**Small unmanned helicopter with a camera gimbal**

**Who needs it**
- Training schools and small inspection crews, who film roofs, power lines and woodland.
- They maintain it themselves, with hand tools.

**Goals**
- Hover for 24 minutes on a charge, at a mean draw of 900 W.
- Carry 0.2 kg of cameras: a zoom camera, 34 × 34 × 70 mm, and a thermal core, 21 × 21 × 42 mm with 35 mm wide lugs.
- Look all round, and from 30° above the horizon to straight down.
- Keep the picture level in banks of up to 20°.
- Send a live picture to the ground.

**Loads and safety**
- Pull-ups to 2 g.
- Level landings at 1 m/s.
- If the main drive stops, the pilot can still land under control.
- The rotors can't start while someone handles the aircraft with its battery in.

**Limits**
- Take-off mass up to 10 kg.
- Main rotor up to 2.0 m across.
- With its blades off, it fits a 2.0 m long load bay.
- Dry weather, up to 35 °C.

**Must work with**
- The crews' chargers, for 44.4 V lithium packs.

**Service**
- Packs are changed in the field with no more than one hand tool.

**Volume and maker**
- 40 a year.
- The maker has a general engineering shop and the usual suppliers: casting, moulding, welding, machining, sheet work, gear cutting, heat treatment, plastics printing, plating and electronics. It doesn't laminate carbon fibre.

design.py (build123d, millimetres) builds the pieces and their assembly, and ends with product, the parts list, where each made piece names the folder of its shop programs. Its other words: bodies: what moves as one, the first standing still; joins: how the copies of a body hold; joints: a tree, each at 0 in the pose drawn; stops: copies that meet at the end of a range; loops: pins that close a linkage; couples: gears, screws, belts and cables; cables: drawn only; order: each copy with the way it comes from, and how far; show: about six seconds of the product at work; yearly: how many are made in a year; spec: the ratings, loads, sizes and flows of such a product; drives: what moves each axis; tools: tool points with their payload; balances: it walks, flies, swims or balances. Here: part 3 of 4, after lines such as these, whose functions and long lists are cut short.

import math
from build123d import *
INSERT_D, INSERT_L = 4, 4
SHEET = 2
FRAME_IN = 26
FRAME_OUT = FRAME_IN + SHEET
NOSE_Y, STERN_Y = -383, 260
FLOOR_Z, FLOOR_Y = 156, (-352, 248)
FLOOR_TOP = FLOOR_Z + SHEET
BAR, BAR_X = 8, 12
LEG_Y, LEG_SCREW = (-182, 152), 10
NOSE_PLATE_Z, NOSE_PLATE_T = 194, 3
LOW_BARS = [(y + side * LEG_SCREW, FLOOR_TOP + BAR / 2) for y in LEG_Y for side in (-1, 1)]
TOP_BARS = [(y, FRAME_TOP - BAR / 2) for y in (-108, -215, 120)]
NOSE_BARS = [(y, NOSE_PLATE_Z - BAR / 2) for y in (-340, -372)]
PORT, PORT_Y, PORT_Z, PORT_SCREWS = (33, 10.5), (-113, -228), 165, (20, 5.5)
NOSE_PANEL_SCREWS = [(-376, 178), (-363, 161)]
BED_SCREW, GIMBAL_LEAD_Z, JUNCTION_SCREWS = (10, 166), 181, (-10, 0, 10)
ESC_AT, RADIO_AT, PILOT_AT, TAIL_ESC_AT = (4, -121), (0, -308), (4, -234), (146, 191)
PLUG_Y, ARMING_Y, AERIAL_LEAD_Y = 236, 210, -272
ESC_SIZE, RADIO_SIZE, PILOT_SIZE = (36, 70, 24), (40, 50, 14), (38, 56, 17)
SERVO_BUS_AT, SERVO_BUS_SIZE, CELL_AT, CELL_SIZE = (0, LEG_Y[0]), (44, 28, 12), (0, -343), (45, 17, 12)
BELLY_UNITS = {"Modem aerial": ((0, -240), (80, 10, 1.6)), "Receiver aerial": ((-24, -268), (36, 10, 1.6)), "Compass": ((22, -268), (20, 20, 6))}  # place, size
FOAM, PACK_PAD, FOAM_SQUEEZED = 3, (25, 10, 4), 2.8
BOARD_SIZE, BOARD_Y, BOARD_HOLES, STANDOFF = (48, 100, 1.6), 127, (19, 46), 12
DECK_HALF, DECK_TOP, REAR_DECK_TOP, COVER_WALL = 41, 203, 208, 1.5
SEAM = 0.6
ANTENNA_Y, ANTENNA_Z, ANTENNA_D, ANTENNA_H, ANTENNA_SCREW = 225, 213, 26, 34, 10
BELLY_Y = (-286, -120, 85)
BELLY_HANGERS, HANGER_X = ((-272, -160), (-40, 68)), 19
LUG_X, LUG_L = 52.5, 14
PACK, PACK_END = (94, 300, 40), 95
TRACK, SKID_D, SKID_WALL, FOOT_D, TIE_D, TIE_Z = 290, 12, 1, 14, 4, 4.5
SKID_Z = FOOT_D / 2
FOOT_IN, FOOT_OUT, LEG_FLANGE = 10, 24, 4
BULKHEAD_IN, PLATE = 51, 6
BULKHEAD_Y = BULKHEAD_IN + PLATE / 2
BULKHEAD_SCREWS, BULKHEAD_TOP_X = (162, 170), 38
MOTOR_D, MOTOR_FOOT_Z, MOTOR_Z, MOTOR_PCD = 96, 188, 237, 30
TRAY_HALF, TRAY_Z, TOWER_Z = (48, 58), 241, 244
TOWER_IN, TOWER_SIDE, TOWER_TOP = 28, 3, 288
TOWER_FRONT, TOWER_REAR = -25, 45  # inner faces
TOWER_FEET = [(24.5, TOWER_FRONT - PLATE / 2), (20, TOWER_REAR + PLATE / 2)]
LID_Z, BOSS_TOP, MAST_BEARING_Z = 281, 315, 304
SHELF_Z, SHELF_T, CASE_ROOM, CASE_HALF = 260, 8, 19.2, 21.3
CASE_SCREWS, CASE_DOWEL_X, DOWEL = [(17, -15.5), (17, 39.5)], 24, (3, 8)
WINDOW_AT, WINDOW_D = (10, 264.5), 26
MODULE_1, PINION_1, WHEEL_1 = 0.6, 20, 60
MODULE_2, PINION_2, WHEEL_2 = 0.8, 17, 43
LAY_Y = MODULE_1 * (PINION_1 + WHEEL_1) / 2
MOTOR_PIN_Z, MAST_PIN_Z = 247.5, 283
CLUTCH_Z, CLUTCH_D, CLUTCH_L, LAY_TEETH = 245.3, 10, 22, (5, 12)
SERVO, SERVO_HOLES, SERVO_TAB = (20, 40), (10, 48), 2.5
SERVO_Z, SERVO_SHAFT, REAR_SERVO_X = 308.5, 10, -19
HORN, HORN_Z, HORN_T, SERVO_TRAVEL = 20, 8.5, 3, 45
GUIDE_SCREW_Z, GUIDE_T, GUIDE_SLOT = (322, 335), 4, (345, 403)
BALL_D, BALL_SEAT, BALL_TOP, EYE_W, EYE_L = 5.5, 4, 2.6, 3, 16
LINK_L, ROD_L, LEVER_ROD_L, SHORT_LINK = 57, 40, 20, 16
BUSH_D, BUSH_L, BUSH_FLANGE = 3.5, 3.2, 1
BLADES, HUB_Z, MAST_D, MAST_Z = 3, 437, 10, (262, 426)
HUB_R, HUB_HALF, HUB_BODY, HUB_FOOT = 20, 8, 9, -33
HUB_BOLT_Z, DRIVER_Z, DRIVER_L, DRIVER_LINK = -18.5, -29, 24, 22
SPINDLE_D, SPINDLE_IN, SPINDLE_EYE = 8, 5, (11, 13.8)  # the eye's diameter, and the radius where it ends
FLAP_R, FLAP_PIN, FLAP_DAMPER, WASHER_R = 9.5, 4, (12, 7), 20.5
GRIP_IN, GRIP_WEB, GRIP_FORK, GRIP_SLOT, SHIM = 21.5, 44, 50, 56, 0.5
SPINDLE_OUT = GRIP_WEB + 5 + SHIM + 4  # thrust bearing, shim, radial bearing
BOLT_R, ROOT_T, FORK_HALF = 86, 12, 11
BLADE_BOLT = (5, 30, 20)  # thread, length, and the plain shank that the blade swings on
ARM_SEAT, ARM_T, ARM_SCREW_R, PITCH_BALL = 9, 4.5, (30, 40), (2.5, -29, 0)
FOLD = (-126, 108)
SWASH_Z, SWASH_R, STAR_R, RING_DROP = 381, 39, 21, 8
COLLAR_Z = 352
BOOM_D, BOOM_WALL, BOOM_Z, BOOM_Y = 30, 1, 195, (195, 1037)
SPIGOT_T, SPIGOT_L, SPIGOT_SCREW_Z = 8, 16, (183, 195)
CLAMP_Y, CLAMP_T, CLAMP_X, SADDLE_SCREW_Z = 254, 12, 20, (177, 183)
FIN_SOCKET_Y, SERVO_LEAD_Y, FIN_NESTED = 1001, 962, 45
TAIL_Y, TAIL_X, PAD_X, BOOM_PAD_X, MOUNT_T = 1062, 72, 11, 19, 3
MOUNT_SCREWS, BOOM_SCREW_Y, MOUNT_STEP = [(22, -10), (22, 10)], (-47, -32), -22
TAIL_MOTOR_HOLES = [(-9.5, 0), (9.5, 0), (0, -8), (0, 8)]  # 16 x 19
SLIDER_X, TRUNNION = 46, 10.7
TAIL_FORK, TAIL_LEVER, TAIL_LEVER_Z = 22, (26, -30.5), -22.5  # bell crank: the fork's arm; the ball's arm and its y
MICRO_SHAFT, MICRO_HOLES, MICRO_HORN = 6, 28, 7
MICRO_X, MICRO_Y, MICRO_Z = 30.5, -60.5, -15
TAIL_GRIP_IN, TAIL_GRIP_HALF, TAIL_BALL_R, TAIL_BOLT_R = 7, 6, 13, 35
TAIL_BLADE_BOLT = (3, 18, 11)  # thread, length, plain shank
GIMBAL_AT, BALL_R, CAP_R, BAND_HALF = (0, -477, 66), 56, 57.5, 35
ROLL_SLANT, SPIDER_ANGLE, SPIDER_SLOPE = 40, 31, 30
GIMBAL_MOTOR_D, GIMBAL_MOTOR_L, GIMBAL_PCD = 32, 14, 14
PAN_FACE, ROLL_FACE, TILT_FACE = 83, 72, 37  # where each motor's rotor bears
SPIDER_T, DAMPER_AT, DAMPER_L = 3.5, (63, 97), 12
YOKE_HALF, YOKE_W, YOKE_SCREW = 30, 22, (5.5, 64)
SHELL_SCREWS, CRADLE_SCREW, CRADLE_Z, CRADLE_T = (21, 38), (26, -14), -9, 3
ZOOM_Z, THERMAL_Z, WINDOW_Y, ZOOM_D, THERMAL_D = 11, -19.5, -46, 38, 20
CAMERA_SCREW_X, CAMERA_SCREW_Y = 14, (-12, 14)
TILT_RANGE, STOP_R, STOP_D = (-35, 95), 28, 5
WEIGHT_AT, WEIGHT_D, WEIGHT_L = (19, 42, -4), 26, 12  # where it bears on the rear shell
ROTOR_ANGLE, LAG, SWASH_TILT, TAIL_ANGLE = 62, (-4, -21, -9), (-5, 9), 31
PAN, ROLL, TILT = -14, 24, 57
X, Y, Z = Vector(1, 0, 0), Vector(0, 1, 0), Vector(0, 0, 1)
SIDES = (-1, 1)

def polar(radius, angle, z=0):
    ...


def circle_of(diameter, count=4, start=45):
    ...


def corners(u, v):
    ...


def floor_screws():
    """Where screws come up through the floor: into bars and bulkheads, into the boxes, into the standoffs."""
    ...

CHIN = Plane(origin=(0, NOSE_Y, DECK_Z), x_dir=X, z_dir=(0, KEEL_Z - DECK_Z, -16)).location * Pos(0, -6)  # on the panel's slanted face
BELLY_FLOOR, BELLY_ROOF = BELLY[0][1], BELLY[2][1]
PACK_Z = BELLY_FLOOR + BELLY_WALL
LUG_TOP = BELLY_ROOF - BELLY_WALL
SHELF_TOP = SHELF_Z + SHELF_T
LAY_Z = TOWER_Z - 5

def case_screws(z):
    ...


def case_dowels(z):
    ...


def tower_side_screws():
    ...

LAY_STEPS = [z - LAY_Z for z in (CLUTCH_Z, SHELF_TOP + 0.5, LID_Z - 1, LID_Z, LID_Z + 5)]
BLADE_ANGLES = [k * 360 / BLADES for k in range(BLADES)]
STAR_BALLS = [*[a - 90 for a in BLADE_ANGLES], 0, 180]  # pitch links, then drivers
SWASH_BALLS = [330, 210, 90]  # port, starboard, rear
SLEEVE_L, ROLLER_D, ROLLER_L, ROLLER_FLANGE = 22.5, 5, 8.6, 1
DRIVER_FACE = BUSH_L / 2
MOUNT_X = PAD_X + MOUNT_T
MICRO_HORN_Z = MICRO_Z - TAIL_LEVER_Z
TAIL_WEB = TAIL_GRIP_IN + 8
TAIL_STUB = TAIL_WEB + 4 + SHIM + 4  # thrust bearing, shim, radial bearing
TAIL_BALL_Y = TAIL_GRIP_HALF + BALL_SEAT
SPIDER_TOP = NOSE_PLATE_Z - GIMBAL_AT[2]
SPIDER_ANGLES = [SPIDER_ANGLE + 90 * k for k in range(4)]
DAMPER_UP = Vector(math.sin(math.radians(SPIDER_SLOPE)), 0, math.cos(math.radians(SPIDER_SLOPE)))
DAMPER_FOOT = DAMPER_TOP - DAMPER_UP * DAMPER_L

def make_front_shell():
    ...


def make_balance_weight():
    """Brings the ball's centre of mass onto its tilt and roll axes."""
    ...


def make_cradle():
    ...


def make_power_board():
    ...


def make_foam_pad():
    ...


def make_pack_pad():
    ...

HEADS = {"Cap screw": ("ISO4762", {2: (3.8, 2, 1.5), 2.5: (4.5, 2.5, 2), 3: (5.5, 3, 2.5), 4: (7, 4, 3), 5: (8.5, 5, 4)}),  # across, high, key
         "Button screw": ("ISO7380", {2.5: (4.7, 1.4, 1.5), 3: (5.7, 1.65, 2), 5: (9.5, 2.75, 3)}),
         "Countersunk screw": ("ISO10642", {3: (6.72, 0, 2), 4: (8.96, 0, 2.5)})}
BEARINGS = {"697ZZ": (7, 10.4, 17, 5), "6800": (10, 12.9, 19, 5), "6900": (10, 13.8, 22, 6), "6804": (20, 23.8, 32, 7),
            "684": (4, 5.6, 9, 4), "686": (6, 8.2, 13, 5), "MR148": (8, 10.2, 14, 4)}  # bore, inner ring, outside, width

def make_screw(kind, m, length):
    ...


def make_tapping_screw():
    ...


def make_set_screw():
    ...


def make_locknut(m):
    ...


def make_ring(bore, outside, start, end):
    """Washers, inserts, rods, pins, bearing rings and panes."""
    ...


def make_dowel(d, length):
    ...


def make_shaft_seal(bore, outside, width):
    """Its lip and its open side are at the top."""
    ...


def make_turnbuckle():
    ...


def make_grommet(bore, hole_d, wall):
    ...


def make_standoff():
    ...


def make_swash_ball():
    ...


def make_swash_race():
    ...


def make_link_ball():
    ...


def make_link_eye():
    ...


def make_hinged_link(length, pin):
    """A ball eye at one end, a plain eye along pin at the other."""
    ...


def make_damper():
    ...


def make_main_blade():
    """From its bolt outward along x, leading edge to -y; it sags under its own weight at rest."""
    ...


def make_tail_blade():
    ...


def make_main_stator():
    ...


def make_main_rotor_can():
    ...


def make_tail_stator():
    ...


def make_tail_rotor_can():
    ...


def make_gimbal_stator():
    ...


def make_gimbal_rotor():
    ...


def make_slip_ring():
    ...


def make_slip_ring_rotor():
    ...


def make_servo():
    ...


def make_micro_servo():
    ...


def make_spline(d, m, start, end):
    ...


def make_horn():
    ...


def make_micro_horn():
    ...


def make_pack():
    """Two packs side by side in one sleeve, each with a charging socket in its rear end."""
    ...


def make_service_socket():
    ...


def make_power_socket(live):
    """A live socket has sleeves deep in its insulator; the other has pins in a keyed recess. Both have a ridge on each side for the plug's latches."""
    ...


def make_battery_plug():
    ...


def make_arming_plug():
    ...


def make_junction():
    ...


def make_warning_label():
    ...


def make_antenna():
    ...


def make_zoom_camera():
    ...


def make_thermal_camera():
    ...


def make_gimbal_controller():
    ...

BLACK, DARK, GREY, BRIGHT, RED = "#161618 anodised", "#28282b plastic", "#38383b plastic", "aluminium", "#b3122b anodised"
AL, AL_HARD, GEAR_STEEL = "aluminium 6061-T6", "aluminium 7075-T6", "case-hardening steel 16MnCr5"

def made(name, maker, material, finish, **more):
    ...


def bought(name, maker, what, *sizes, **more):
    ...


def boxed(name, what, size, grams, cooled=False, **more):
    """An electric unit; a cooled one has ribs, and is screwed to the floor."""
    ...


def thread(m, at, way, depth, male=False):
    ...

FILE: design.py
made("Front shell", make_front_shell, "PA12", GREY)
made("Balance weight", make_balance_weight, "free-cutting steel 11SMnPb30", "blackened steel")
made("Cradle", make_cradle, AL, BLACK)
made("Power board", make_power_board, "FR4", "green")
made("Foam pad", make_foam_pad, "foam", "black foam")
made("Pack pad", make_pack_pad, "foam", "black foam")

MAIN_MOTOR = "brushless outrunner motor 96 x 49, 240 rpm/V, 44.4 V 3000 W"
TAIL_MOTOR = "brushless outrunner motor 35 x 24, 250 rpm/V, 44.4 V 400 W"
GIMBAL_MOTOR = "hollow-shaft brushless gimbal motor 32 x 14 with absolute encoder and CAN driver, 12 V 8 W, 0.07 N m"
SWASH_SERVO = "standard brushless servo 40 x 20, 7.4 V, 44 W and 3 N m at stall"
TAIL_SERVO = "micro servo 23 x 12, 7.4 V, 9 W and 0.35 N m at stall"
BALL_LINK, SLIP_RING = "ball link M2.5 with 5.5 mm ball", "capsule slip ring 6.5 mm, 12 ways 2 A"
SWASH_BEARING, THRUST_BEARING = "spherical plain bearing GE10C, 10 x 19 x 9", "thrust ball bearing F8-14M, 8 x 14 x 5"
TAIL_THRUST = "thrust ball bearing F4-9M, 4 x 9 x 4"
FREEWHEEL = "drawn-cup roller clutch with two needle bearings HFL1022, 10 x 14 x 22"
NYLON = dict(material="PA6", finish="black plastic")
STEEL = dict(material="bearing steel 100Cr6", finish="steel")
CASE = dict(material=AL, finish="black plastic")

bought("Main blade", make_main_blade, "carbon rotor blade 800 mm, root 12, bolt 5", material="PA6-GF30", finish="#19191b paint", grams=220)
bought("Tail blade", make_tail_blade, "carbon tail blade 105 mm, root 5, bolt 3", material="PA6-GF30", finish="#19191b paint", grams=7)
bought("Main stator", make_main_stator, MAIN_MOTOR, material="copper", finish="#2a1712 paint", grams=430, threads=[thread(4, at, -Z, 7) for at in circle_of(MOTOR_PCD)])
bought("Main motor can", make_main_rotor_can, MAIN_MOTOR, material="steel C45", finish="#161618 paint", grams=270)
bought("Tail stator", make_tail_stator, TAIL_MOTOR, material="copper", finish="#161618 paint", grams=52, threads=[thread(3, (u, v, 0), Z, 6) for u, v in TAIL_MOTOR_HOLES])
bought("Tail motor can", make_tail_rotor_can, TAIL_MOTOR, material="steel C45", finish="#161618 paint", grams=36)
bought("Gimbal stator", make_gimbal_stator, GIMBAL_MOTOR, material="copper", finish="#161618 paint", grams=24,
       threads=[thread(2.5, at + Z * GIMBAL_MOTOR_L, -Z, 5) for at in circle_of(GIMBAL_PCD)])
bought("Gimbal rotor", make_gimbal_rotor, GIMBAL_MOTOR, material=AL, finish=BRIGHT, grams=16, threads=[thread(2.5, at, Z, 4) for at in circle_of(GIMBAL_PCD)])
bought("Slip ring", make_slip_ring, SLIP_RING, grams=2, **NYLON)
bought("Slip ring rotor", make_slip_ring_rotor, SLIP_RING, grams=1, **NYLON)
bought("Swash servo", make_servo, SWASH_SERVO, material=AL, finish=BRIGHT, grams=68)
bought("Swash servo output", make_spline, SWASH_SERVO, 6, 3, 2.1, HORN_Z + 2, grams=1.5, threads=[thread(3, (0, 0, HORN_Z + 2), -Z, 6)], **STEEL)
bought("Tail servo", make_micro_servo, TAIL_SERVO, material=AL, finish=BRIGHT, grams=19)
bought("Tail servo output", make_spline, TAIL_SERVO, 4.5, 2, -0.4, MICRO_HORN_Z - 1, grams=1, threads=[thread(2, (0, 0, MICRO_HORN_Z - 1), -Z, 6)], **STEEL)
bought("Servo horn", make_horn, "servo horn 20 mm, 25-tooth spline", material=AL, finish=BLACK, threads=[thread(2, (HORN, 0, HORN_Z + HORN_T), -Z, HORN_T)])
bought("Tail horn", make_micro_horn, "micro servo horn 7 mm, 25-tooth spline", material=AL, finish=BLACK, threads=[thread(2, (MICRO_HORN, 0, MICRO_HORN_Z), -Z, 2.5)])
bought("Link eye", make_link_eye, BALL_LINK, threads=[thread(2.5, (EYE_L, 0, 0), -X, 8.5)], **NYLON)
bought("Link ball", make_link_ball, BALL_LINK, **STEEL)
bought("Driver link", make_hinged_link, "swash driver link 22 mm with 5.5 mm ball", DRIVER_LINK, Y, **NYLON)
bought("Driver ball", make_link_ball, "swash driver link 22 mm with 5.5 mm ball", **STEEL)
bought("Tail link", make_hinged_link, "tail pitch link 16 mm with 5.5 mm ball", SHORT_LINK, Z, **NYLON)
bought("Tail ball", make_link_ball, "tail pitch link 16 mm with 5.5 mm ball", **STEEL)
bought("Swash ball", make_swash_ball, SWASH_BEARING, **STEEL)
bought("Swash race", make_swash_race, SWASH_BEARING, **STEEL)
bought("Thrust housing race", make_ring, THRUST_BEARING, 8.3, 13.96, 0, 3.2, **STEEL)
bought("Thrust shaft race", make_ring, THRUST_BEARING, 8, 13.7, 3.25, 5, **STEEL)
bought("Tail housing race", make_ring, TAIL_THRUST, 4.2, 8.98, 0, 2.6, **STEEL)
bought("Tail shaft race", make_ring, TAIL_THRUST, 4, 8.8, 2.65, 4, **STEEL)
bought("Roller clutch", make_ring, FREEWHEEL, CLUTCH_D, 14, 0, CLUTCH_L, grams=8, **STEEL)
bought("Clutch washer", make_ring, "bronze thrust washer 10 x 18 x 1", 10.1, 18, 0, 1, material="phosphor bronze", finish="bronze")
bought("Motor seal", make_shaft_seal, "radial shaft seal 6 x 16 x 5", 6, 16, 5, material="rubber FKM", finish="black rubber")
bought("Mast seal", make_shaft_seal, "radial shaft seal 10 x 18 x 4", MAST_D, 18, 4, material="rubber NBR", finish="black rubber")
bought("Damper", make_damper, "rubber vibration mount 8 x 12, M3 stud and thread", material="rubber", finish="black rubber", grams=2,
       threads=[thread(3, (0, 0, 0), Z, 5.5), thread(3, (0, 0, DAMPER_L), Z, 16, True)])
bought("Boom grommet", make_grommet, "rubber grommet for a 5 mm hole", 2.5, 5, BOOM_WALL, material="rubber", finish="black rubber")
bought("Nose grommet", make_grommet, "rubber grommet for an 8 mm hole", 4, 8, 2, material="rubber", finish="black rubber")
bought("Standoff", make_standoff, "hexagon standoff M3 x 12", material=AL, finish=BRIGHT, threads=[thread(3, (0, 0, 0), Z, STANDOFF)])
bought("Battery", make_pack, "lithium polymer battery 44.4 V 10 Ah of two 5 Ah packs in one sleeve, each with protection board, thermistor, fuse, charging socket and an ideal diode to the shared lead",
       material="PVC", finish="blue plastic", grams=2500)
boxed("Main controller", "brushless speed controller 44.4 V 100 A", ESC_SIZE, 150, cooled=True)
boxed("Tail controller", "brushless speed controller 44.4 V 20 A", (34, 16, 8), 15)
boxed("Autopilot", "autopilot with gyros, accelerometers, barometer, satellite receiver and two supply inputs, 5 V 3 W", PILOT_SIZE, 50)
boxed("Modem", "900 MHz data and video modem, 12 V 5 W", RADIO_SIZE, 55, cooled=True)
boxed("Receiver", "2.4 GHz pilot receiver, 5 V 0.5 W", (22, 30, 8), 10)
boxed("Servo regulator", "servo regulator and bus, 44.4 V to 7.4 V 20 A, with charger, change-over and shut-off for a back-up cell", SERVO_BUS_SIZE, 28)
boxed("Back-up cell", "lithium polymer battery 7.4 V 0.3 Ah 70 C with protection board and thermistor", CELL_SIZE, 18, material="PVC", finish="black plastic")
for unit, what, grams in zip(BELLY_UNITS, ("900 MHz dipole aerial with coaxial lead", "2.4 GHz dipole aerial with coaxial lead", "three-axis compass module, 5 V 0.1 W"), (3, 1.5, 4)):
    boxed(unit, what, BELLY_UNITS[unit][1], grams, material="ABS", finish="black plastic")
bought("Gimbal junction", make_junction, "junction block for the gimbal's leads, 12 ways 2 A", grams=3, **NYLON,
       threads=[thread(2, (x, 0, -2.05), -Z, 5) for x in JUNCTION_SCREWS])
bought("Service socket", make_service_socket, "panel socket, 8 ways", material="brass C360", finish="#55525a paint", grams=9)
bought("Power socket", make_power_socket, "keyed panel socket with two pins, 90 A, anti-spark", False, grams=14, **NYLON)
bought("Battery plug", make_battery_plug, "keyed latching plug with two sleeves, 90 A", grams=10, **NYLON)
bought("Arming socket", make_power_socket, "touch-proof panel socket with two sleeves, 90 A, anti-spark", True, grams=14, **NYLON)
bought("Arming plug", make_arming_plug, "latching arming loop plug with two pins, 90 A", grams=11, **NYLON)
bought("Antenna", make_antenna, "helical satellite antenna 26 x 34", material="ABS", finish=GREY, grams=18, threads=[thread(2.5, (side * ANTENNA_SCREW, 0, 0), Z, 5) for side in SIDES])
bought("Warning label", make_warning_label, "vinyl label 44 x 24: unplug the battery before this cover comes off", material="PVC", finish="#e8c020 plastic", grams=0.4)
bought("Zoom camera", make_zoom_camera, "zoom block camera, 12 V 3 W", grams=125, **CASE,
       threads=[thread(2.5, (side * CAMERA_SCREW_X, y, CRADLE_Z + CRADLE_T), Z, 6.5) for y in CAMERA_SCREW_Y for side in SIDES])
bought("Thermal camera", make_thermal_camera, "thermal camera core with lens, 12 V 1 W", grams=40, **CASE)
bought("Gimbal controller", make_gimbal_controller, "three-axis gimbal controller with gyro and CAN bus, 12 V 2 W", material="PBT-GF30", finish="green plastic", grams=12)
bought("Zoom window", make_ring, "coated glass window 38 x 1.5", 0, ZOOM_D, 0, 1.5, material="glass", finish="clear", grams=4.2)
bought("Thermal window", make_ring, "germanium window 20 x 1.5", 0, THERMAL_D, 0, 1.5, material="glass", finish="#2b1d1a paint", grams=2.5)
bought("Insert", make_ring, "INSERT M3x4", 3, INSERT_D, -INSERT_L, 0)
bought("Tapping screw", make_tapping_screw, "TAPPING 2.9x9.5", finish="blackened steel")
bought("Set screw", make_set_screw, "ISO4026 M3x3")
bought("Locknut M3", make_locknut, "ISO10511 M3", 3, finish="blackened steel")
bought("Locknut M4", make_locknut, "ISO10511 M4", 4, finish="blackened steel")
bought("Hub bolt", make_screw, "shanked rotor head bolt M4 x 24, class 12.9, plain for 16", "Cap screw", 4, 24, material="alloy steel 42CrMo4", finish="blackened steel",
       threads=[thread(4, (0, 0, -16), -Z, 8, True)])
for bolt, (m, length, plain), finish in (("Blade bolt", BLADE_BOLT, "zinc steel"), ("Tail blade bolt", TAIL_BLADE_BOLT, "blackened steel")):
    bought(bolt, make_screw, f"shanked button-head blade bolt M{m} x {length}, class 10.9, plain for {plain}", "Button screw", m, length,
           material="alloy steel 42CrMo4", finish=finish, threads=[thread(m, (0, 0, -plain), -Z, length - plain, True)])
bought("Locknut M5", make_locknut, "ISO7040 M5", 5)
bought("Washer M5", make_ring, "ISO7089 M5", 5.3, 10, 0, 1)
bought("Washer M2.5", make_ring, "washer ISO 7092, 2.7 x 5 x 0.5", 2.7, 5, 0, 0.5, material="stainless steel 304", finish="stainless steel")
bought("Damper ring", make_ring, "polyurethane rotor head damper 8 x 12 x 7, 80 Shore A", SPINDLE_D, FLAP_DAMPER[0], -FLAP_DAMPER[1], 0, material="TPU", finish="black rubber")
bought("Flap pin", make_dowel, "hardened dowel pin ISO 8734 4 m6 x 16", FLAP_PIN + 0.01, 2 * HUB_HALF, **STEEL)
bought("Case dowel", make_dowel, f"ISO2338 {DOWEL[0]}x{DOWEL[1]}", *DOWEL)
bought("Turnbuckle", make_turnbuckle, f"turnbuckle rod M2.5 x {ROD_L}", material="stainless steel 303", finish="stainless steel",
       threads=[thread(2.5, (0, 0, 0), -Z, 10, True), thread(2.5, (0, 0, -ROD_L), Z, 10, True)])
bought("Link rod", make_ring, f"ROD M2.5x{ROD_L}", 0, 2.5, -ROD_L, 0)
bought("Lever rod", make_ring, f"ROD M2.5x{LEVER_ROD_L}", 0, 2.5, -LEVER_ROD_L, 0)
bought("Pinion pin", make_ring, "spring pin ISO 8752 2 x 10", 1.2, 2, 0, 10, material="spring steel", finish="blackened steel")
bought("Wheel pin", make_ring, "spring pin ISO 8752 3 x 16", 1.8, 3, 0, 16, material="spring steel", finish="blackened steel")
for number, (bore, ring, outside, width) in BEARINGS.items():
    label, more = (f"BEARING {number}", {}) if number.isdigit() else (f"ball bearing {number}, {bore} x {outside} x {width}" + ", C3 play" * (number == "697ZZ"), STEEL)
    bought(f"Inner ring {number}", make_ring, label, bore, ring, 0, width, **more)
    bought(f"Outer ring {number}", make_ring, label, ring + 0.1, outside, 0, width, **more)


# ---------------------------------------------------------------- assembly, in its order

PLACES, JOINS, JOINTS, LOOPS, DRIVES = {}, [], [], [], []
BODIES = {"airframe": []}
STEPS = [[]]  # the order of the product, and of each group that is being built aside
NEUTRAL = {}  # each swash servo's angle with its horn level
HOME = Location()


def frame(at, z_dir, x_dir=None):
    return Plane(origin=at, z_dir=z_dir, x_dir=x_dir).location


def point(place, *at):
    return (place * Pos(*at)).position


def way(place, along):
    return point(place, along) - place.position


def copy(name, place, body="airframe"):
    PLACES.setdefault(name, []).append(place)
    BODIES.setdefault(body, []).append(f"{name}-{len(PLACES[name])}")
    return BODIES[body][-1]


def step(copies, source, travel, then=None):
    """The copies come from the side source; then is a further move, seen from their place outward."""
    if then:
        STEPS[-1].append({"put": copies, "path": [list(source.normalized() * travel), list(then)]})
    else:
        STEPS[-1].append({"put": copies, "from": list(source.normalized()), "travel": travel} if source else {"put": copies})


def fit(name, place=HOME, source=None, travel=30, body="airframe", on=None, by=None):
    """Puts one copy in from the side source, and joins it by that means to the copy on."""
    new = copy(name, place, body)
    step([new], source, travel)
    if on:
        JOINS.append([new, on, by])
    return new


def fit_unit(parts, source, travel=30):
    """The parts (name, place, body) of one bought unit."""
    copies = [copy(*part) for part in parts]
    step(copies, source, travel)
    return copies


def begin_group():
    STEPS.append([])


def fit_group(name, source, travel, then=None):
    steps = STEPS.pop()
    STEPS[-1].append({"group": name, "steps": steps})
    step(["@" + name], source, travel, then)


def screws(kind, m, length, spots, out, body="airframe", place=HOME, bright=False):
    """Screws of class 10.9 whose heads bear at spots and face out. Every thread in metal without a locknut gets threadlocker."""
    name = f"{'Bright ' + kind.lower() if bright else kind} M{m}x{length}"
    bought(name, make_screw, f"{HEADS[kind][0]} M{m}x{length}", kind, m, length, finish="zinc steel" if bright else "blackened steel")
    return fit_unit([(name, place * frame(at, out), body) for at in spots], way(place, out), length + 2)


def inserts(piece, spots, out, body="airframe", place=HOME):
    for new in fit_unit([("Insert", place * frame(at, out), body) for at in spots], way(place, out), 8):
        JOINS.append([new, piece, "press"])


def bearing(number, place, inner_body, outer_body, source, housing=None, travel=20):
    inner, outer = fit_unit([(f"Inner ring {number}", place, inner_body), (f"Outer ring {number}", place, outer_body)], source, travel)
    if housing:
        JOINS.append([outer, housing, "glue"])  # retaining compound
    return inner


def joint(name, kind, on, at, axis, span=None, moves=None, **more):
    JOINTS.append(dict(name=name, type=kind, on=on, moves=moves or name, at=list(at), axis=list(axis), **({"range": span} if span else {}), **more))


def drive(name, by, rated, peak, speed):
    DRIVES.append(dict(joint=name, by=by, rated=rated, peak=peak, speed=speed, brake=False))


def ball_loop(first, second, at):
    LOOPS.append({"between": [first, second], "type": "ball", "at": list(at)})


def angle_for(length, end, other, low, high):
    """The angle of a lever at which its end lies a link's length from the link's other ball."""
    for _ in range(30):
        mid = (low + high) / 2
        low, high = (mid, high) if ((end(mid) - other).length > length) == ((end(low) - other).length > length) else (low, mid)
    return low


def eye_place(ball, toward):
    along, axis = (toward - ball.position).normalized(), way(ball, Z)
    return frame(ball.position, axis - along * axis.dot(along), along)


def ball_screw(ball, length, body):
    return screws("Cap screw", 2, length, [Z * BALL_TOP], Z, body, ball, True)


def ball_link(name, ends, source, rod="Link rod", rod_length=ROD_L):
    """A threaded rod with a ball link at each of ends (the ball's place, its body)."""
    (low, low_body), (high, high_body) = ends
    along = (high.position - low.position).normalized()
    begin_group()
    fit(rod, frame((low.position + high.position + along * rod_length) / 2, along), body=name)
    for ball, body, other, side in ((low, low_body, high, -1), (high, high_body, low, 1)):
        fit_unit([("Link eye", eye_place(ball, other.position), name), ("Link ball", ball, body)], along * side, 10)
    fit_group(name + " set", source, 25)
    joint(name, "ball", low_body, low.position, along, [-65, 65])  # most of it about the ball's screw
    ball_loop(name, high_body, high.position)


def pivot(place, body):
    """A flanged bush and its screw, on the face at place."""
    fit("Pivot bush", place, way(place, Z), 8, body)
    screws("Cap screw", 2, 8, [Z * (BUSH_L + BUSH_FLANGE)], Z, body, place)


def side_screws(spots, length=8):
    for side in SIDES:
        screws("Button screw", 3, length, [(side * FRAME_OUT, y, z) for y, z in spots], side * X)


def tapping_screws(spots):
    for side in SIDES:
        fit_unit([("Tapping screw", frame((side * FRAME_OUT, y, z), side * X), "airframe") for y, z in spots], side * X, 12)


def panel_socket(name, place):
    fit(name, place, way(place, Z), 15)
    screws("Cap screw", 2, 4, [(u, v, 1.5) for u, v in corners(*PORT_SCREWS)], Z, place=place, bright=True)

def build_keel():
    floor = fit("Floor", Pos(0, 0, FLOOR_Z))
    fit_unit([("Cross bar", Pos(0, y, z), "airframe") for y, z in LOW_BARS], Z)
    fit_unit([("Bulkhead", Pos(0, side * BULKHEAD_Y, 0), "airframe") for side in SIDES], Z)
    fit("Main controller", Pos(*ESC_AT, FLOOR_TOP), Z)
    modem = fit("Modem", Pos(*RADIO_AT, FLOOR_TOP), Z)
    structure, boxes, posts = floor_screws()
    screws("Button screw", 3, 8, [(x, y, FLOOR_Z) for x, y in structure], -Z)
    screws("Button screw", 3, 6, [(x, y, FLOOR_Z) for x, y in boxes], -Z)
    fit_unit([("Standoff", Pos(x, y, FLOOR_TOP), "airframe") for x, y in posts], Z)
    screws("Button screw", 3, 6, [(x, y, FLOOR_Z) for x, y in posts], -Z)
    pad = fit("Foam pad", Pos(*PILOT_AT, FLOOR_TOP), Z, on=floor, by="glue")  # pads and the small electric units are taped on
    fit("Autopilot", Pos(*PILOT_AT, FLOOR_TOP + FOAM), Z, on=pad, by="glue")
    fit("Receiver", Pos(*RADIO_AT, FLOOR_TOP + RADIO_SIZE[2]), Z, on=modem, by="glue")
    fit("Servo regulator", Pos(*SERVO_BUS_AT, FLOOR_TOP + BAR), Z, on="Cross bar-1", by="glue")
    pad = fit("Pack pad", Pos(*CELL_AT, FLOOR_TOP), Z, on=floor, by="glue")
    fit("Back-up cell", Pos(*CELL_AT, FLOOR_TOP + PACK_PAD[2]), Z, on=pad, by="glue")
    fit("Nose grommet", Pos(0, AERIAL_LEAD_Y, FLOOR_TOP), Z, 6, on=floor, by="snap")
    for name, side in zip(("Side frame", "Port frame"), SIDES):
        fit(name, frame((side * (FRAME_IN + SHEET / 2) - SHEET / 2, 0, 0), X, Y), side * X)
    side_screws([(side * BULKHEAD_Y, z) for side in SIDES for z in BULKHEAD_SCREWS])
    for y in PORT_Y:
        panel_socket("Service socket", frame((-FRAME_OUT, y, PORT_Z), -X, Y))
    panel_socket("Arming socket", frame((FRAME_OUT, ARMING_Y, PORT_Z), X, Y))  # behind the belly box, where a hand has room
    begin_group()
    panel = fit("Nose panel")
    fit("Gimbal junction", CHIN, way(CHIN, -Z), 20)
    screws("Cap screw", 2, 6, [(x, 0, 0) for x in JUNCTION_SCREWS], Z, place=CHIN, bright=True)
    fit_group("nose panel", -Y, 40)
    fit("Nose grommet", frame((0, NOSE_Y, GIMBAL_LEAD_Z), -Y), -Y, 6, on=panel, by="snap")
    tapping_screws(NOSE_PANEL_SCREWS)


def build_belly():
    def lug_spots(y, z):
        return [(side * LUG_X, y, z) for side in SIDES]

    lugs = [BELLY_Y[0] + LUG_L / 2, BELLY_Y[1] - SEAM + LUG_L / 2, BELLY_Y[2] - LUG_L / 2]
    hangers = [[(side * HANGER_X, y, FLOOR_Z) for y in ys for side in SIDES] for ys in BELLY_HANGERS]
    begin_group()
    front = fit("Belly front")
    inserts(front, hangers[0], Z)
    inserts(front, lug_spots(lugs[1], LUG_TOP - 0.1), Z)
    fit("Pack pad", frame((0, PACK_END - PACK[1] - FOAM_SQUEEZED, PACK_Z + PACK[2] / 2), Y, X), Y, 100, on=front, by="glue")
    fit("Pack pad", frame((0, BELLY_Y[1] - 20, LUG_TOP), -Z, Y), Y, 40, on=front, by="glue")
    for name, (at, _) in BELLY_UNITS.items():  # under the metal keel, behind nylon only, and far from the motor leads
        fit(name, Pos(*at, PACK_Z), -Y, 60, on=front, by="glue")
    rear = fit("Belly rear", HOME, Y)
    inserts(rear, hangers[1], Z)
    fit("Pack pad", frame((0, BELLY_Y[2] - 45, LUG_TOP), -Z, Y), Y, 65, on=rear, by="glue")
    begin_group()
    inserts(fit("Belly nose"), lug_spots(lugs[0], LUG_TOP - 0.1), Z)
    fit_group("belly nose", -Y, 30)
    screws("Button screw", 3, 6, lug_spots(lugs[0], BELLY_ROOF) + lug_spots(lugs[1], BELLY_ROOF), Z)
    fit_group("belly box", -Z, 30)
    screws("Button screw", 3, 6, [(x, y, FLOOR_TOP) for x, y, _ in sum(hangers, [])], Z)
    fit("Battery", Pos(0, PACK_END - PACK[1] / 2, PACK_Z), Y, 320)
    begin_group()
    inserts(fit("Belly hatch"), lug_spots(lugs[2], LUG_TOP - 0.1), Z)
    fit_group("belly hatch", Y, 60)
    screws("Button screw", 3, 6, lug_spots(lugs[2], BELLY_ROOF), Z)


def build_legs():
    feet = {}
    for side in SIDES:
        turn = Rot(0, 0, 90 - side * 90)
        begin_group()
        skid = fit("Skid", frame((side * TRACK / 2, sum(LEG_Y) / 2, SKID_Z), Y))
        feet[side] = [fit("Leg" if side * end < 0 else "Mirrored leg", Pos(0, y, 0) * turn, end * Y, 20, on=skid, by="glue") for y, end in zip(LEG_Y, SIDES)]
        fit_group(f"skid {side + 2}", side * X, 60)
        screws("Button screw", 3, 12, [(side * (FRAME_OUT + LEG_FLANGE), y, z) for y, z in LOW_BARS], side * X)
        if side < 0:
            ties = [fit("Tie", frame((0, y, TIE_Z), X), X, 20, on=foot, by="glue") for y, foot in zip(LEG_Y, feet[side])]
    JOINS.extend([tie, foot, "glue"] for tie, foot in zip(ties, feet[1]))


def build_deck():
    fit("Power board", Pos(0, BOARD_Y, FLOOR_TOP + STANDOFF), Z, 50)
    screws("Button screw", 3, 6, [(x, y, FLOOR_TOP + STANDOFF + BOARD_SIZE[2]) for x, y in floor_screws()[2]], Z)
    fit("Tail controller", frame((FRAME_IN, *TAIL_ESC_AT), -X, Y), Z, on="Port frame-1", by="glue")
    panel_socket("Power socket", frame((0, PLUG_Y, FLOOR_Z), -Z, X))
    fit_unit([("Cross bar", Pos(0, y, z), "airframe") for y, z in TOP_BARS + NOSE_BARS], Z)
    side_screws(TOP_BARS + NOSE_BARS)
    fit("Motor bed", HOME, Z, 90)
    tapping_screws([BED_SCREW])
    fit("Nose plate", Pos(0, 0, NOSE_PLATE_Z), Z)
    screws("Button screw", 3, 8, [(side * BAR_X, NOSE_BARS[1][0], NOSE_PLATE_Z + NOSE_PLATE_T) for side in SIDES], Z)


def build_boom():
    fit("Boom spigot", Pos(0, BOOM_Y[0], BOOM_Z), Z, 40)
    saddle = fit("Boom saddle", Pos(0, CLAMP_Y, BOOM_Z), Z, 40)
    side_screws([*[(BOOM_Y[0] - SPIGOT_T / 2, z) for z in SPIGOT_SCREW_Z], *[(CLAMP_Y, z) for z in SADDLE_SCREW_Z]])
    boom = fit("Boom", Pos(0, BOOM_Y[0], BOOM_Z), Y, 80, on=saddle, by="clamp")
    fit("Boom grommet", frame((BOOM_D / 2, SERVO_LEAD_Y, BOOM_Z), X), X, 6, on=boom, by="snap")
    screws("Button screw", 3, 6, [(0, BOOM_Y[0] + SPIGOT_L / 2, BOOM_Z - BOOM_D / 2)], -Z)
    fit("Boom cap", Pos(0, CLAMP_Y, BOOM_Z), Z, on=boom, by="clamp")
    screws("Cap screw", 3, 20, [(side * CLAMP_X, CLAMP_Y, BOOM_Z + 15) for side in SIDES], Z)
    fit("Boom nut", Pos(0, TAIL_Y, BOOM_Z), Y, 35, on=boom, by="glue")
    begin_group()
    fin = fit("Fin", Rot(0, 0, FIN_NESTED))
    inserts(fin, [(PAD_X, TAIL_Y + y, BOOM_Z + z) for y, z in MOUNT_SCREWS], X)
    fit_group("fin", Y, 60)


ROTOR = Pos(0, 0, HUB_Z) * Rot(0, 0, ROTOR_ANGLE)
GUIDE_Y = TOWER_REAR + PLATE + GUIDE_T / 2
SWASH = Pos(0, 0, SWASH_Z) * Rot(*SWASH_TILT, -math.degrees(math.asin(RING_DROP * math.tan(math.radians(SWASH_TILT[1])) / GUIDE_Y)))
RING = SWASH * Pos(0, 0, -RING_DROP)
STAR = frame(SWASH.position, way(SWASH, Z), way(ROTOR, Y).cross(way(SWASH, Z)))
SERVOS = {"port": frame((SERVO[0] / 2, TOWER_FRONT - PLATE, SERVO_Z), Y, -X), "starboard": frame((-SERVO[0] / 2, TOWER_FRONT - PLATE, SERVO_Z), Y, -X),
          "rear": frame((REAR_SERVO_X, TOWER_REAR + PLATE, SERVO_Z), -Y, X)}


def build_gearbox():
    def on_mast(z):
        return Pos(0, 0, z) * Rot(0, 0, ROTOR_ANGLE)

    def on_layshaft(z, turn=0):
        return Pos(0, LAY_Y, z) * Rot(0, 0, turn)

    begin_group()
    plate = fit("Motor plate")
    for name, (x, y) in zip(("Tower front", "Tower rear"), TOWER_FEET):
        fit(name, Pos(0, y, 0), Z)
        screws("Cap screw", 3, 10, [(side * x, y, TRAY_Z) for side in SIDES], -Z)
    motor = fit_unit([("Main stator", Pos(0, 0, MOTOR_Z), "airframe"), ("Main motor can", Pos(0, 0, MOTOR_Z), "motor")], -Z)
    screws("Countersunk screw", 4, 12, [at + Z * TOWER_Z for at in circle_of(MOTOR_PCD)], Z)
    fit("Motor seal", Pos(0, 0, TOWER_Z - 5), Z, on=plate, by="press")
    pinion = fit("Motor pinion", Pos(0, 0, MOTOR_PIN_Z - 2.5), Z, body="motor")
    fit("Pinion pin", frame((-5, 0, MOTOR_PIN_Z), X), -X, 30, "motor", pinion, "press")
    begin_group()
    case = fit("Gear case")
    for z, source in ((TOWER_Z, -Z), (LID_Z, Z)):
        JOINS.extend([dowel, case, "press"] for dowel in fit_unit([("Case dowel", Pos(at), "airframe") for at in case_dowels(z - DOWEL[1] / 2)], source, 8))
    foot_ring = bearing("6900", Pos(0, 0, SHELF_TOP - 6), "main rotor", "airframe", Z, case)
    begin_group()
    phase = (90 - ROTOR_ANGLE) * WHEEL_2 / 360 % 1 + 0.5
    layshaft = fit("Layshaft", on_layshaft(LAY_Z, 270 + phase * 360 / PINION_2), body="layshaft")
    fit("Clutch washer", on_layshaft(LAY_Z + LAY_STEPS[1] - 1), -Z, 35, "layshaft")
    begin_group()
    wheel = fit("Lay wheel", on_layshaft(CLUTCH_Z, 180 / WHEEL_1), body="layshaft")
    # The clutch's rollers wedge on the shaft while the motor drives; its free run in autorotation is no joint
    fit("Roller clutch", on_layshaft(CLUTCH_Z), Z, 25, "layshaft", wheel, "press")
    fit_group("free wheel", -Z, 35)
    fit("Lay washer", on_layshaft(TOWER_Z), -Z, 10, "layshaft")
    JOINS.append([bearing("697ZZ", on_layshaft(LAY_Z), "layshaft", "airframe", -Z), layshaft, "press"])  # both are pressed on by their inner rings, and slip into their seats
    fit_group("layshaft", -Z, 50)
    begin_group()
    mast = fit("Mast", on_mast(MAST_Z[0]), body="main rotor", on=foot_ring, by="press")  # a push fit, held by its pinned wheel
    main_wheel = fit("Main wheel", on_mast(SHELF_TOP), -Z, 45, "main rotor")
    fit("Wheel pin", on_mast(MAST_PIN_Z) * frame((-8, 0, 0), X), way(ROTOR, X), 20, "main rotor", main_wheel, "press")
    fit_group("mast", Z, 30)
    JOINS.append([bearing("697ZZ", on_layshaft(LID_Z), "layshaft", "airframe", Z), layshaft, "press"])
    fit_group("gear train", Z, 110)
    # The case gets flange sealant on both faces. Laid on its side, it takes 26 g of semi-fluid EP gear grease (NLGI 00)
    # by the hole of the last cover's screw, so that the upper stage dips into it.
    begin_group()
    lid = fit("Tower lid")
    bearing("6900", Pos(0, 0, MAST_BEARING_Z), "main rotor", "airframe", -Z, lid, 35)
    fit("Mast seal", frame(Z * BOSS_TOP, -Z), Z, 10, on=lid, by="press")
    fit_group("tower lid", Z, 160)
    screws("Cap screw", 3, 50, case_screws(TOWER_TOP), Z)
    for side in SIDES:
        outside = TOWER_IN + TOWER_SIDE
        fit("Tower side", frame((side * (TOWER_IN + TOWER_SIDE / 2) - TOWER_SIDE / 2, 0, 0), X, Y), side * X)
        spots = [(side * outside, y, z) for y, z in tower_side_screws()]
        screws("Button screw", 3, 8, spots[:4], side * X, bright=True)
        screws("Button screw", 3, 8, spots[4:], side * X)
        fit("Inspection cover", frame((side * TOWER_IN, *WINDOW_AT), side * X), side * X, 10)
        screws("Cap screw", 3, 10, [(side * (outside + 1.5), *WINDOW_AT)], side * X)
    fit("Mast collar", Pos(0, 0, COLLAR_Z), Z, 90, "main rotor", mast, "press")
    fit_group("gearbox", Z, 70)
    screws("Button screw", 3, 10, [(x, y, TOWER_Z) for x, y in corners(BULKHEAD_TOP_X, BULKHEAD_Y)], Z)
    joint("main rotor", "hinge", "airframe", (0, 0, TOWER_TOP), -Z)
    joint("layshaft", "hinge", "airframe", (0, LAY_Y, SHELF_Z), -Z)
    joint("motor", "hinge", "airframe", (0, 0, MOTOR_Z), -Z)
    drive("main rotor", motor, 8, 12, 7800)  # 1.1 N m lasting at the motor; the controller limits it to 1.65, which the roller clutch bears


def build_swashplate():
    begin_group()
    star = fit("Swash star", STAR, body="swash star")
    _, race = fit_unit([("Swash ball", Pos(0, 0, SWASH_Z) * Rot(0, 0, ROTOR_ANGLE), "swash slide"), ("Swash race", STAR, "swash star")], way(SWASH, Z), 15)
    begin_group()
    inner = bearing("6804", RING * Pos(0, 0, -5), "swash star", "swash ring", way(SWASH, Z), fit("Swash ring", RING, body="swash ring"))
    fit_group("swash ring", way(SWASH, -Z), 15)
    JOINS.extend([[race, star, "glue"], [inner, star, "glue"]])
    fit_group("swashplate", Z, 70)
    # The autopilot's mixer keeps the tilt within 12 degrees; the ball links bind at 17.
    joint("swash slide", "slide", "main rotor", SWASH.position, Z, [-16, 18])
    joint("swash star", "ball", "swash slide", SWASH.position, way(SWASH, Z), [-24, 24])
    joint("swash ring", "hinge", "swash star", SWASH.position, way(SWASH, Z))
    links = []
    for (name, servo), angle in zip(SERVOS.items(), SWASH_BALLS):
        body, out = name + " servo", way(servo, Z)
        shaft = servo * Pos(0, SERVO_SHAFT, 0) * Rot(0, 0, 180 * (name == "port"))
        top = RING * frame(polar(SWASH_R, angle), polar(1, angle))
        seat_z = HORN_Z + HORN_T + BALL_SEAT
        turn = angle_for(LINK_L, lambda a: point(shaft * Rot(0, 0, a), HORN, 0, seat_z), top.position, -40, 40)
        horn = shaft * Rot(0, 0, turn)
        unit = fit_unit([("Swash servo", servo, "airframe"), ("Swash servo output", horn, body)], -out, 20)
        screws("Cap screw", 3, 8, [(u, v, -SERVO_TAB) for u, v in corners(SERVO_HOLES[0] / 2, SERVO_HOLES[1] / 2)], -Z, place=servo, bright=True)
        fit("Servo horn", horn, out, 5, body, unit[1], "press")  # a spline under the screw
        screws("Button screw", 3, 6, [Z * (HORN_Z + HORN_T)], Z, body, horn)
        lift = math.copysign(1, way(shaft, Y).Z)  # a positive angle raises the link
        NEUTRAL[body] = round(-turn * lift)
        joint(body, "hinge", "airframe", point(horn, 0, 0, HORN_Z), out * lift, [NEUTRAL[body] + side * SERVO_TRAVEL for side in SIDES])
        drive(body, unit, 2, 3, 750)
        links.append((name, horn * Pos(HORN, 0, seat_z), top))
    for name, low, top in links:
        ball_link(name + " link", [(low, name + " servo"), (top, "swash ring")], X if name == "rear" else way(low, Z) + way(top, Z))
        ball_screw(low, 10, name + " servo")
        if name != "rear":
            ball_screw(top, 12, "swash ring")
    face, along = GUIDE_Y + GUIDE_T / 2, way(top, Z)
    fit("Swash guide", frame((0, face, 0), -Y, X), Y, 15)
    screws("Button screw", 3, 10, [(0, face, z) for z in GUIDE_SCREW_Z], Y)
    reach = (GUIDE_Y - top.position.Y) / along.Y
    roller, spare = top * Pos(0, 0, reach), reach - BALL_TOP - ROLLER_L / 2
    step([copy("Guide roller", roller * Pos(0, 0, -ROLLER_L / 2), "guide roller")], -Z, roller.position.Z - GUIDE_SLOT[0], along * 12)
    fit("Guide sleeve", top * Pos(0, 0, BALL_TOP), along, 25, "swash ring")
    screws("Cap screw", 2, 35, [Z * (BALL_TOP + SLEEVE_L)], Z, "swash ring", top, True)
    joint("guide roller", "turn-slide", "swash ring", roller.position, along, {"slide": [-spare, SLEEVE_L - ROLLER_L - spare], "turn": [-180, 180]})
    LOOPS.append({"between": ["airframe", "guide roller"], "type": "slot", "at": list(roller.position), "axis": list(Y), "along": list(Z)})


def build_head():
    star_balls = [STAR * frame(polar(STAR_R, angle), polar(1, angle)) for angle in STAR_BALLS]
    grips = []
    begin_group()
    hub = fit("Hub", ROTOR, body="main rotor", on="Mast-1", by="clamp")
    for k, (angle, low) in enumerate(zip(BLADE_ANGLES, star_balls), 1):
        body, arm = f"pitch {k}", ROTOR * Rot(0, 0, angle)
        out = way(arm, X)
        grip = arm * Rot(angle_for(LINK_L, lambda a: point(arm * Rot(a, 0, 0), PITCH_BALL), low.position, -30, 30), 0, 0)
        grips.append(grip)

        def at(radius):
            return arm * frame(X * radius, X, Z)

        # The hub's bore is packed with MoS2 grease, which the damper keeps at the flap pin; the thrust bearing is greased too.
        fit("Spindle", at(SPINDLE_IN), out, 20, "main rotor")  # it flaps 5 degrees each way against its damper, which is no joint
        fit("Flap pin", arm * frame((FLAP_R, -HUB_HALF, 0), Y), way(arm, Y), 20, "main rotor", hub, "press")
        fit("Damper ring", at(WASHER_R), out, 45, "main rotor")
        fit("Damper washer", at(WASHER_R), out, 40, "main rotor")
        begin_group()
        housing = fit("Grip", grip, body=body)
        bearing("MR148", at(GRIP_IN), "main rotor", body, -out, housing)
        fit_group(f"grip {k}", out, 40)
        fit_unit([("Thrust housing race", at(GRIP_WEB), body), ("Thrust shaft race", at(GRIP_WEB), "main rotor")], out, 60)
        fit("Thrust spacer", at(GRIP_WEB + 5), out, 60, "main rotor")
        bearing("MR148", at(SPINDLE_OUT - 4), "main rotor", body, out, housing, 60)
        fit("Washer M5", at(SPINDLE_OUT), out, 50, "main rotor")
        screws("Cap screw", 5, 10, [X * (SPINDLE_OUT + 1)], X, "main rotor", arm)
        joint(body, "hinge", "main rotor", point(arm, GRIP_WEB, 0, 0), -out, [-45, 45])
    fit_group("rotor head", Z, 40)
    for name, side in (("Hub bolt", -1), ("Locknut M4", 1)):
        fit(name, ROTOR * frame((0, side * HUB_BODY, HUB_BOLT_Z), side * Y, X), way(ROTOR, side * Y), 26, "main rotor")
    for k, (angle, ball) in enumerate(zip(STAR_BALLS[BLADES:], star_balls[BLADES:]), 1):
        body, link, root = f"driver arm {k}", f"driver link {k}", ROTOR * Rot(0, 0, angle) * Pos(0, 0, DRIVER_Z)
        arm = root * Rot(0, angle_for(DRIVER_LINK, lambda a: point(root * Rot(0, a, 0), DRIVER_L, 0, 0), ball.position, -30, 40), 0)
        pin, across = point(arm, DRIVER_L, 0, 0), way(root, Y)
        fit("Driver arm", arm, -across, 8, body)
        pivot(root * frame((0, -HUB_BODY, 0), -Y), "main rotor")
        along = pin - ball.position
        fit_unit([("Driver link", frame(ball.position, along.cross(across), along), link), ("Driver ball", ball, "swash star")], way(ball, Z) + across / 2 + Z / 3, 25)
        pivot(arm * frame((DRIVER_L, -DRIVER_FACE, 0), Y), body)
        ball_screw(ball, 10, "swash star")
        joint(body, "hinge", "main rotor", point(root, 0, -HUB_BODY - BUSH_L / 2, 0), across, [-50, 50])
        joint(link, "hinge", body, pin, across, [-70, 70])
        ball_loop(link, "swash star", ball.position)
    for k, (grip, low) in enumerate(zip(grips, star_balls), 1):
        top = grip * frame(PITCH_BALL, -X)
        begin_group()
        fit("Pitch arm", grip, body=f"pitch {k}")
        ball_link(f"pitch link {k}", [(low, "swash star"), (top, f"pitch {k}")], way(top, Z), "Turnbuckle")
        ball_screw(top, 12, f"pitch {k}")
        fit_group(f"pitch arm {k}", way(grip, -Y), 10, Z * 80)
        screws("Cap screw", 2.5, 8, [(r, 0.5 - ARM_SEAT - ARM_T, 0) for r in ARM_SCREW_R], -Y, f"pitch {k}", grip)
        ball_screw(low, 10, "swash star")
    return grips


def build_blades(grips):
    for k, (grip, lag) in enumerate(zip(grips, LAG), 1):
        bolt, body = grip * Pos(BOLT_R, 0, 0), f"pitch {k}"
        blade = fit("Main blade", bolt * Rot(0, 0, lag), way(bolt, X), 40, f"lag {k}")
        fit("Blade bolt", bolt * Pos(0, 0, FORK_HALF), way(bolt, Z), BLADE_BOLT[1] + 2, body)
        fit("Locknut M5", bolt * frame(-Z * FORK_HALF, -Z), way(bolt, -Z), 10, body)
        joint(f"lag {k}", "hinge", body, bolt.position, way(bolt, Z), [limit - lag for limit in FOLD], holds_by=[blade, f"Grip-{k}"])


def build_tail():
    mount = Pos(0, TAIL_Y, BOOM_Z)
    rotor = mount * frame(X * TAIL_X, X, Z.rotate(Axis.X, -TAIL_ANGLE))
    slider = rotor * Pos(0, 0, SLIDER_X - TAIL_X)
    ring = mount * frame(X * SLIDER_X, X, -Z)
    servo = mount * frame((MICRO_X, MICRO_Y, MICRO_Z), -Z, X)
    horn = servo * Pos(0, MICRO_SHAFT, 0) * Rot(0, 0, 180)
    lever = mount * Pos(SLIDER_X, 0, 0)
    begin_group()
    fit("Tail mount", mount)
    motor = fit_unit([("Tail stator", mount * frame(X * MOUNT_X, X, Y), "airframe"), ("Tail motor can", rotor * Pos(0, 0, MOUNT_X - TAIL_X), "tail rotor")], X)
    screws("Countersunk screw", 3, 8, [(PAD_X, y, z) for y, z in TAIL_MOTOR_HOLES], -X, place=mount)
    fit_group("tail drive", X, 20)
    screws("Button screw", 3, 6, [(MOUNT_X, y, z) for y, z in MOUNT_SCREWS], X, place=mount)
    screws("Button screw", 3, 14, [(BOOM_PAD_X + MOUNT_T, y, 0) for y in BOOM_SCREW_Y], X, place=mount)
    unit = fit_unit([("Tail servo", servo, "airframe"), ("Tail servo output", horn, "tail servo")], -Z)
    screws("Cap screw", 2, 5, [(0, side * MICRO_HOLES / 2, 2) for side in SIDES], Z, place=servo)
    fit("Tail horn", horn, -Z, 5, "tail servo", unit[1], "press")  # a spline under the screw
    screws("Cap screw", 2, 5, [Z * MICRO_HORN_Z], Z, "tail servo", horn)
    fit("Tail lever", lever, X, 40, "tail lever")
    begin_group()
    sleeve = fit("Tail slider", slider, body="tail slider")
    begin_group()
    inner = bearing("686", ring * Pos(0, 0, -2.5), "tail slider", "slider ring", X, fit("Slider ring", ring, body="slider ring"))
    fit_group("slider ring", -X, 10)
    JOINS.append([inner, sleeve, "glue"])
    fit_group("tail slider", X, 40)
    for side in SIDES:
        pivot(lever * frame((0, -TAIL_FORK, side * TRUNNION), side * Z), "airframe")
        pivot(lever * frame((0, 0, side * TRUNNION), side * Z), "slider ring")
    ends = [(horn * Pos(MICRO_HORN, 0, MICRO_HORN_Z + BALL_SEAT), "tail servo"), (lever * frame((-TAIL_LEVER[0], TAIL_LEVER[1], TAIL_LEVER_Z - BALL_SEAT), -Z), "tail lever")]
    ball_link("tail rod", ends, -Z, "Lever rod", LEVER_ROD_L)
    for ball, body in ends:
        ball_screw(ball, 10, body)
    begin_group()
    hub = rotor * frame((0, 0, 0), X, Z)
    fit("Tail hub", hub, body="tail rotor")
    grips = [rotor * Rot(0, 0, angle) for angle in (0, 180)]
    for k, grip in enumerate(grips, 1):
        body, out = f"tail pitch {k}", way(grip, X)
        begin_group()
        housing = fit("Tail grip", grip, body=body)
        bearing("684", grip * frame(X * TAIL_GRIP_IN, X), "tail rotor", body, -out, housing)
        fit_group(f"tail grip {k}", out, 20)
        web, end = grip * frame(X * TAIL_WEB, X), grip * frame(X * TAIL_STUB, X)
        fit_unit([("Tail housing race", web, body), ("Tail shaft race", web, "tail rotor")], out, 30)
        fit("Tail spacer", web * Pos(0, 0, 4), out, 30, "tail rotor")
        bearing("684", end * Pos(0, 0, -4), "tail rotor", body, out, housing, 30)
        fit("Washer M2.5", end, out, 20, "tail rotor")
        screws("Cap screw", 2.5, 6, [Z * 0.5], Z, "tail rotor", end)
        fit("Tail blade", grip * Pos(TAIL_BOLT_R, 0, 0), out, 20, body)  # it can fold and lag about its bolt
        fit("Tail blade bolt", grip * frame((TAIL_BOLT_R, 0, -TAIL_GRIP_HALF), -Z), -X, TAIL_BLADE_BOLT[1] + 2, body)
        fit("Locknut M3", grip * Pos(TAIL_BOLT_R, 0, TAIL_GRIP_HALF), X, 8, body)
        joint(body, "hinge", "tail rotor", point(grip, TAIL_BALL_R, 0, 0), out, [-30, 30])
    fit_group("tail rotor", X, 15)
    fit("Set screw", hub * frame(Y * 4.6, Y), way(hub, Y), 6, "tail rotor")
    for k, grip in enumerate(grips, 1):
        link, across = f"tail link {k}", way(grip, Y)
        end = grip * frame((TAIL_BALL_R, TAIL_BALL_Y, 0), Y, -Z)
        fit_unit([("Tail link", end, link), ("Tail ball", end, f"tail pitch {k}")], across, 10)
        pivot(end * Pos(SHORT_LINK, 0, -BUSH_L / 2), "tail slider")
        ball_screw(end, 10, f"tail pitch {k}")
        joint(link, "hinge", "tail slider", point(end, SHORT_LINK, 0, 0), across, [-15, 15])
        ball_loop(link, f"tail pitch {k}", end.position)
    joint("tail rotor", "hinge", "airframe", point(mount, MOUNT_X + 10, 0, 0), X)
    joint("tail slider", "turn-slide", "tail rotor", slider.position, X, {"slide": [-3.2, 4.7], "turn": [-10, 10]})
    joint("tail lever", "hinge", "airframe", point(lever, 0, -TAIL_FORK, 0), -Z, [-8.5, 12.5])
    joint("slider ring", "turn-slide", "tail lever", slider.position, Y, {"slide": [-0.4, 0.6], "turn": [-13, 13]}, about=list(Z))
    for side in SIDES:  # the two faces of the ring's bearing
        LOOPS.append({"between": ["slider ring", "tail slider"], "at": list(point(slider, 0, 0, side * 2.5)), "axis": list(X)})
    joint("tail servo", "hinge", "airframe", point(horn, 0, 0, 4), -Z, [-30, 50])  # blade pitch from -16 to 25 degrees
    drive("tail rotor", motor, 0.25, 0.45, 51000)  # beside the fin, 0.2 N m at 12 degrees of pitch balances the rated main torque, 0.34 at 16 its peak
    drive("tail servo", unit, 0.3, 0.35, 800)


GIMBAL = Pos(*GIMBAL_AT)
PANNED = GIMBAL * Rot(0, 0, PAN)
ROLL_BASE = PANNED * Rot(-ROLL_SLANT, 0, 0)
ROLLED = ROLL_BASE * Rot(0, 0, ROLL)
TILTED = ROLLED * Rot(ROLL_SLANT + TILT, 0, 0)


def gimbal_motor(fixed, turning, face, on, moves, source):
    """A motor whose rotor bears at face, with the stator in the frame fixed and the rotor in the frame turning."""
    unit = fit_unit([("Gimbal stator", fixed * face, on), ("Gimbal rotor", turning * face, moves)], source, 25)
    drive(moves, unit, 0.07, 0.15, 120)
    return unit


def motor_bolts(place, z, length, out, body):
    screws("Button screw", 2.5, length, [at + Z * z for at in circle_of(GIMBAL_PCD)], out, body, place)


def build_ball():
    begin_group()
    shell = fit("Rear shell", TILTED, body="tilt")
    inserts(shell, [(x, 0, z) for x, z in corners(*SHELL_SCREWS)], -Y, "tilt", TILTED)
    inserts(shell, [(side * CRADLE_SCREW[0], CRADLE_SCREW[1], CRADLE_Z) for side in SIDES], Z, "tilt", TILTED)
    inserts(shell, [WEIGHT_AT], -Y, "tilt", TILTED)
    weight = TILTED * frame(WEIGHT_AT, -Y)
    step([copy("Balance weight", weight, "tilt")], way(TILTED, -Y), 14, way(TILTED, Vector(-36, -90, 0)))
    screws("Button screw", 3, 16, [Z * WEIGHT_L], Z, "tilt", weight)
    face = frame(-X * TILT_FACE, -X, Y)
    gimbal_motor(ROLLED, TILTED, face, "roll", "tilt", way(ROLLED, -X))
    motor_bolts(TILTED * face, -3, 6, -Z, "tilt")
    step(STEPS[-1].pop()["put"], way(TILTED, X), 14, way(TILTED, -80 * Y))  # in through the open front
    bearing("6800", TILTED * frame(X * (TILT_FACE - 5), X), "roll", "tilt", way(ROLLED, X), shell)
    begin_group()
    fit("Cradle", TILTED * Pos(0, 0, CRADLE_Z), body="tilt")
    for name, side in (("Zoom camera", 1), ("Thermal camera", -1), ("Gimbal controller", -1)):
        fit(name, TILTED, way(TILTED, side * Z), 10, "tilt")
    screws("Button screw", 2.5, 10, [(side * CAMERA_SCREW_X, y, CRADLE_Z - 2) for y in CAMERA_SCREW_Y for side in SIDES], -Z, "tilt", TILTED)
    fit_group("cameras", way(TILTED, -Y), 80)
    screws("Button screw", 3, 6, [(side * CRADLE_SCREW[0], CRADLE_SCREW[1], CRADLE_Z + CRADLE_T) for side in SIDES], Z, "tilt", TILTED)
    begin_group()
    front = fit("Front shell", TILTED, body="tilt")
    for name, z in (("Zoom window", ZOOM_Z), ("Thermal window", THERMAL_Z)):
        fit(name, TILTED * frame((0, WINDOW_Y, z), -Y), way(TILTED, -Y), 15, "tilt", front, "glue")
    fit_group("front shell", way(TILTED, -Y), 60)
    screws("Cap screw", 3, 8, [(x, -4, z) for x, z in corners(*SHELL_SCREWS)], -Y, "tilt", TILTED)
    fit_group("ball", way(ROLLED, -Z), 60)


def build_gimbal():
    begin_group()
    fit("Pan arm", PANNED, body="pan")
    gimbal_motor(ROLL_BASE, ROLLED, Pos(0, 0, ROLL_FACE), "pan", "roll", way(ROLLED, -Z))
    motor_bolts(ROLL_BASE, ROLL_FACE + GIMBAL_MOTOR_L + 3, 6, Z, "pan")
    _, pan_rotor = gimbal_motor(GIMBAL, PANNED, Pos(0, 0, PAN_FACE), "airframe", "pan", Z)
    motor_bolts(PANNED, PAN_FACE - 5, 8, -Z, "pan")
    hub = fit("Lower spider", GIMBAL, Z)
    motor_bolts(GIMBAL, PAN_FACE + GIMBAL_MOTOR_L + 3, 6, Z, "airframe")
    fixed, turning = fit_unit([("Slip ring", GIMBAL * Pos(0, 0, PAN_FACE), "airframe"), ("Slip ring rotor", PANNED * Pos(0, 0, PAN_FACE), "pan")], Z, 25)
    JOINS.extend([[fixed, hub, "glue"], [turning, pan_rotor, "glue"]])
    arms = [GIMBAL * Rot(0, 0, angle) * frame(DAMPER_FOOT, DAMPER_UP) for angle in SPIDER_ANGLES]
    begin_group()
    fit("Upper spider", GIMBAL)
    fit("Locknut M5", GIMBAL * frame(Z * (SPIDER_TOP - SPIDER_T - 0.5), -Z, X), -Z, 10)
    for arm in arms:
        fit("Damper", arm, way(arm, -Z), 20)
        fit("Locknut M3", arm * Pos(0, 0, DAMPER_L + SPIDER_T), way(arm, Z), 15)
    fit_group("upper spider", Z, 40)
    for arm in arms:
        screws("Button screw", 3, 8, [-Z * SPIDER_T], -Z, place=arm)
    begin_group()
    yoke = fit("Yoke", ROLLED, body="roll")
    for side in SIDES:
        inserts(yoke, [(side * YOKE_HALF, y, YOKE_SCREW[1]) for y in (-YOKE_SCREW[0], YOKE_SCREW[0])], side * X, "roll", ROLLED)
    fit_group("yoke", way(ROLLED, -Z), 30)
    motor_bolts(ROLLED, ROLL_FACE - 5, 8, -Z, "roll")
    build_ball()
    for side in SIDES:
        cap = ROLLED * Rot(0, 0, 90 - side * 90)
        if side > 0:
            fit("Stub axle", cap * frame((0, 0, 0), X, Y), way(cap, X), 10, "roll")
        fit("Side cap", cap, way(cap, X), 25, "roll")
        screws("Cap screw", 3, 8, [(YOKE_HALF + 4, y, YOKE_SCREW[1]) for y in (-YOKE_SCREW[0], YOKE_SCREW[0])], X, "roll", cap)
        motor_bolts(cap * frame((0, 0, 0), X, Y), TILT_FACE + GIMBAL_MOTOR_L + 3, 6, Z, "roll")
    fit_group("gimbal", -Z, 8)
    screws("Cap screw", 5, 14, [(0, GIMBAL_AT[1], NOSE_PLATE_Z + NOSE_PLATE_T)], Z)
    joint("pan", "hinge", "airframe", point(GIMBAL, 0, 0, PAN_FACE + 5), Z)
    joint("roll", "hinge", "pan", point(ROLLED, 0, 0, ROLL_FACE + 5), way(ROLLED, Z), [-40 - ROLL, 40 - ROLL])
    joint("tilt", "hinge", "roll", point(ROLLED, -TILT_FACE - 5, 0, 0), way(ROLLED, X), [limit - TILT for limit in TILT_RANGE])


def build_covers():
    for name, (y, _), length in (("Middle cover", TOP_BARS[1], 10), ("Main cover", TOP_BARS[0], 10), ("Nose cover", NOSE_BARS[0], 16)):
        fit(name, HOME, Z, 35)
        fit("Hatch", Pos(0, y, DECK_TOP), Z, 10)
        screws("Button screw", 3, length, [(side * BAR_X, y, DECK_TOP + SHEET) for side in SIDES], Z)
    begin_group()
    cover = fit("Rear cover")
    fit("Warning label", Pos(0, 172, REAR_DECK_TOP), Z, 10, on=cover, by="glue")
    fit("Antenna", Pos(0, ANTENNA_Y, ANTENNA_Z), Z, 10)
    screws("Button screw", 2.5, 6, [(side * ANTENNA_SCREW, ANTENNA_Y, ANTENNA_Z - 2.5) for side in SIDES], -Z)
    fit_group("rear cover", Z, 40)
    screws("Button screw", 3, 14, [(side * BAR_X, TOP_BARS[2][0], REAR_DECK_TOP) for side in SIDES], Z)


def plug_in():
    for plug, socket in (("Battery plug", "Power socket"), ("Arming plug", "Arming socket")):
        place = PLACES[socket][0]
        fit(plug, place, way(place, Z), 15, on=socket + "-1", by="snap")


build_keel()
build_belly()
build_deck()
build_boom()
build_legs()
build_gearbox()
build_swashplate()
GRIPS = build_head()
build_tail()
build_gimbal()
build_covers()  # once all leads are plugged in
build_blades(GRIPS)
plug_in()


# ---------------------------------------------------------------- cables

CABLES = []  # their ties, sleeving and the bullet plugs of the motor leads are not drawn
